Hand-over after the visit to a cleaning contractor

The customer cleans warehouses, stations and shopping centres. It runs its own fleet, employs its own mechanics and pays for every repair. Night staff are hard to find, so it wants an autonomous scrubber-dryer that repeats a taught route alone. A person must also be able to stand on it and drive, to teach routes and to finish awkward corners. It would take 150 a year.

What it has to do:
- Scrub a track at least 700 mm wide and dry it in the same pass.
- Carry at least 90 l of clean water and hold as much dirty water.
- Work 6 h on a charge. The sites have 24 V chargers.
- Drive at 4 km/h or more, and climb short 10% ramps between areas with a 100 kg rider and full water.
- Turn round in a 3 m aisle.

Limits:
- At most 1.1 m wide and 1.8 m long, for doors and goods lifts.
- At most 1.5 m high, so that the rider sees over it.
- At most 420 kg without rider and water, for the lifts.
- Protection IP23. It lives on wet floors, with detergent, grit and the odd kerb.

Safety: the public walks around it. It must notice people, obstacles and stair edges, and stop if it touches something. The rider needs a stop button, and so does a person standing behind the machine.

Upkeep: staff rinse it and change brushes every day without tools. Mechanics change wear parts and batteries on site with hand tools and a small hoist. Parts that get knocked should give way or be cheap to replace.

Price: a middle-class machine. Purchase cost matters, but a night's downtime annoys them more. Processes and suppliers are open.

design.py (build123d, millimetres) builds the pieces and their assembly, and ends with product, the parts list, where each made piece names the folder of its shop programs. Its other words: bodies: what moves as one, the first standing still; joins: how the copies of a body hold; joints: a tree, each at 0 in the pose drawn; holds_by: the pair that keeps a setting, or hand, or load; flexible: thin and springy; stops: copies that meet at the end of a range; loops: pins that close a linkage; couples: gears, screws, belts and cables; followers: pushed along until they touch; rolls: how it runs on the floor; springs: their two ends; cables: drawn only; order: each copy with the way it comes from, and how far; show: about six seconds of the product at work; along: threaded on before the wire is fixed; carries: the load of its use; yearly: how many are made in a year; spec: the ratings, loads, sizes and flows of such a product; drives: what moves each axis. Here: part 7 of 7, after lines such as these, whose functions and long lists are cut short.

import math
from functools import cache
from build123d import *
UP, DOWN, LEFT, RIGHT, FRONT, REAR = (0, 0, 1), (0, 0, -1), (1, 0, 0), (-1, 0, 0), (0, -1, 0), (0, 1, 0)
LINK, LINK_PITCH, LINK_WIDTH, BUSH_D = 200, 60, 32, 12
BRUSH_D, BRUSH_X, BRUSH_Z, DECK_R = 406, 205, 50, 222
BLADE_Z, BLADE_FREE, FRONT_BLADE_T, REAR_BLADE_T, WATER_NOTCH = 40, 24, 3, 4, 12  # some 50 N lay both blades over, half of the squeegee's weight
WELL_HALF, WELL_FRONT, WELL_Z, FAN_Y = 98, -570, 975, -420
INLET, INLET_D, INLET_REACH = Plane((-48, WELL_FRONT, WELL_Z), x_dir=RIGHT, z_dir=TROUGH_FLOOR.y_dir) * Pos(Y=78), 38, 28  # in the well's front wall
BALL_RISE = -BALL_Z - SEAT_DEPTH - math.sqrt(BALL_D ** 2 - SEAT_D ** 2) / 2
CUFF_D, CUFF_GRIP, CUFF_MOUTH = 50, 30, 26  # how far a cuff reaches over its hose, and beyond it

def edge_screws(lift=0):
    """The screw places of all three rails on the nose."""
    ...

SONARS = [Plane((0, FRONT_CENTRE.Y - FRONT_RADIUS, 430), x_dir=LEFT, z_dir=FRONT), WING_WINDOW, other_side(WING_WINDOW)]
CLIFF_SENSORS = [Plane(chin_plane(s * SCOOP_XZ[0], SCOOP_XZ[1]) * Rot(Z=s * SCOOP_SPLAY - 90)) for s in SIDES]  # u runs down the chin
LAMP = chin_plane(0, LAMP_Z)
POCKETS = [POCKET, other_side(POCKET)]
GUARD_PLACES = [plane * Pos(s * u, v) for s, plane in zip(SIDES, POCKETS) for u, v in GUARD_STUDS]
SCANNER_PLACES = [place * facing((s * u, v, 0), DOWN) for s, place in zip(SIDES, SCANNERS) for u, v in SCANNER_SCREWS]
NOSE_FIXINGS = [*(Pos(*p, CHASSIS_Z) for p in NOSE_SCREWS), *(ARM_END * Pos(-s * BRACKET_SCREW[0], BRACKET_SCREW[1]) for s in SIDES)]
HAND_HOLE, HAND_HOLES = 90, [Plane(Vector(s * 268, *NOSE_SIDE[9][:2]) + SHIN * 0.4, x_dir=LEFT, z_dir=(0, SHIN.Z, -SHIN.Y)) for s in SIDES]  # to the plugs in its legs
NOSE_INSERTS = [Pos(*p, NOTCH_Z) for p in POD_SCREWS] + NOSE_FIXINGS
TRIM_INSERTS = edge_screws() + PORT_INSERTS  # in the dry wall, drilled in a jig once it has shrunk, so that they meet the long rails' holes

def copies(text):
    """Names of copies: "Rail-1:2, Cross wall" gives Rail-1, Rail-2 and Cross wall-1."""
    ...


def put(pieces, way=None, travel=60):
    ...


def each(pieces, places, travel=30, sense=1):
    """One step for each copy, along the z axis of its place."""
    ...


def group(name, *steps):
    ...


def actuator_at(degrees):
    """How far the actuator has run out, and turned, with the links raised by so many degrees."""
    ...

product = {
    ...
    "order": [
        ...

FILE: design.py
        group("nose", put("Nose"), *each("Nose insert-1:6, Scanner insert-1:4, Trim insert-1:11", NOSE_INSERTS + SCANNER_PLACES + TRIM_INSERTS), put("Nose socket", REAR), put("Socket screw-1:2", REAR), put("Horn", REAR),
              *each("Sonar-1:3, Cliff sensor-1:2", [p.location for p in SONARS + CLIFF_SENSORS], 40), put("Lamp, Lamp lens", LAMP.z_dir, 40),
              *each("Front edge rail, Side edge rail-1:2", edge_screws()[1::3]), *each("Rail screw-1:9", edge_screws()), *each("Front contact edge, Side contact edge-1:2", edge_screws()[1::3]),
              put("Left scanner, Scanner display-1", DOWN, 100), put("Right scanner, Scanner display-2", DOWN, 100), put("Scanner screw-1:4", DOWN, 100),
              *each("Guard grommet-1:4", GUARD_PLACES), put("@left guard", POCKETS[0].z_dir, 80), put("@right guard", POCKETS[1].z_dir, 80), *each("Nose blank-1:2", [p.location for p in HAND_HOLES]),
              put("@pod", UP, 150), put("Pod screw-1:2", UP, 60)),
        put("@nose", FRONT, 750), {"put": copies("Nose screw-1:2"), "path": [[0, 0, 240], [0, -300, 0]]}, *each("Nose screw-3:4", NOSE_FIXINGS[2:], 80),
        {"put": ["Nose plug-1"], "path": [[0, 18, 0], [0, 0, 175], [0, -300, 0]]}, put("Camera plug", DOWN, 20),
    ],
    "show": [
        {"light": True, "seconds": 0.3},
        {"move": {"deck lift": actuator_at(-math.degrees(math.asin(BRUSH_Z / LINK)))[0], "squeegee lift": actuator_at(-math.degrees(math.asin(BLADE_Z / LINK)))[0]}, "seconds": 1.2},
        {"move": {"traction": 240, "left brush": 360, "right brush": -360}, "seconds": 1.6, "steady": True},
        {"move": {"traction": 360, "left brush": 630, "right brush": -630, "steering": 45, "hand wheel": 90, "swing": -18}, "seconds": 1.2, "steady": True},
        {"move": {"traction": 480, "left brush": 945, "right brush": -945, "steering": -45, "hand wheel": -90, "swing": 18}, "seconds": 1.4, "steady": True},
        {"move": {"steering": 0, "hand wheel": 0, "swing": 0, "deck lift": 0, "squeegee lift": 0}, "seconds": 1},
    ],
    "spec": {"size": [None, 980, 1388], "grams": 375000, "volts": 24, "watts": 1320, "ip": 23, "run_hours": 6,
             "flows": [{"of": "air", "bar": 0.16, "in": list((INLET * Pos(Z=CUFF_GRIP)).position), "out": [0, FAN_Y, WELL_Z + 12], "open": {"float": 0}, "shut": {"float": round(BALL_RISE, 2)}, "bore": 28}]},
}
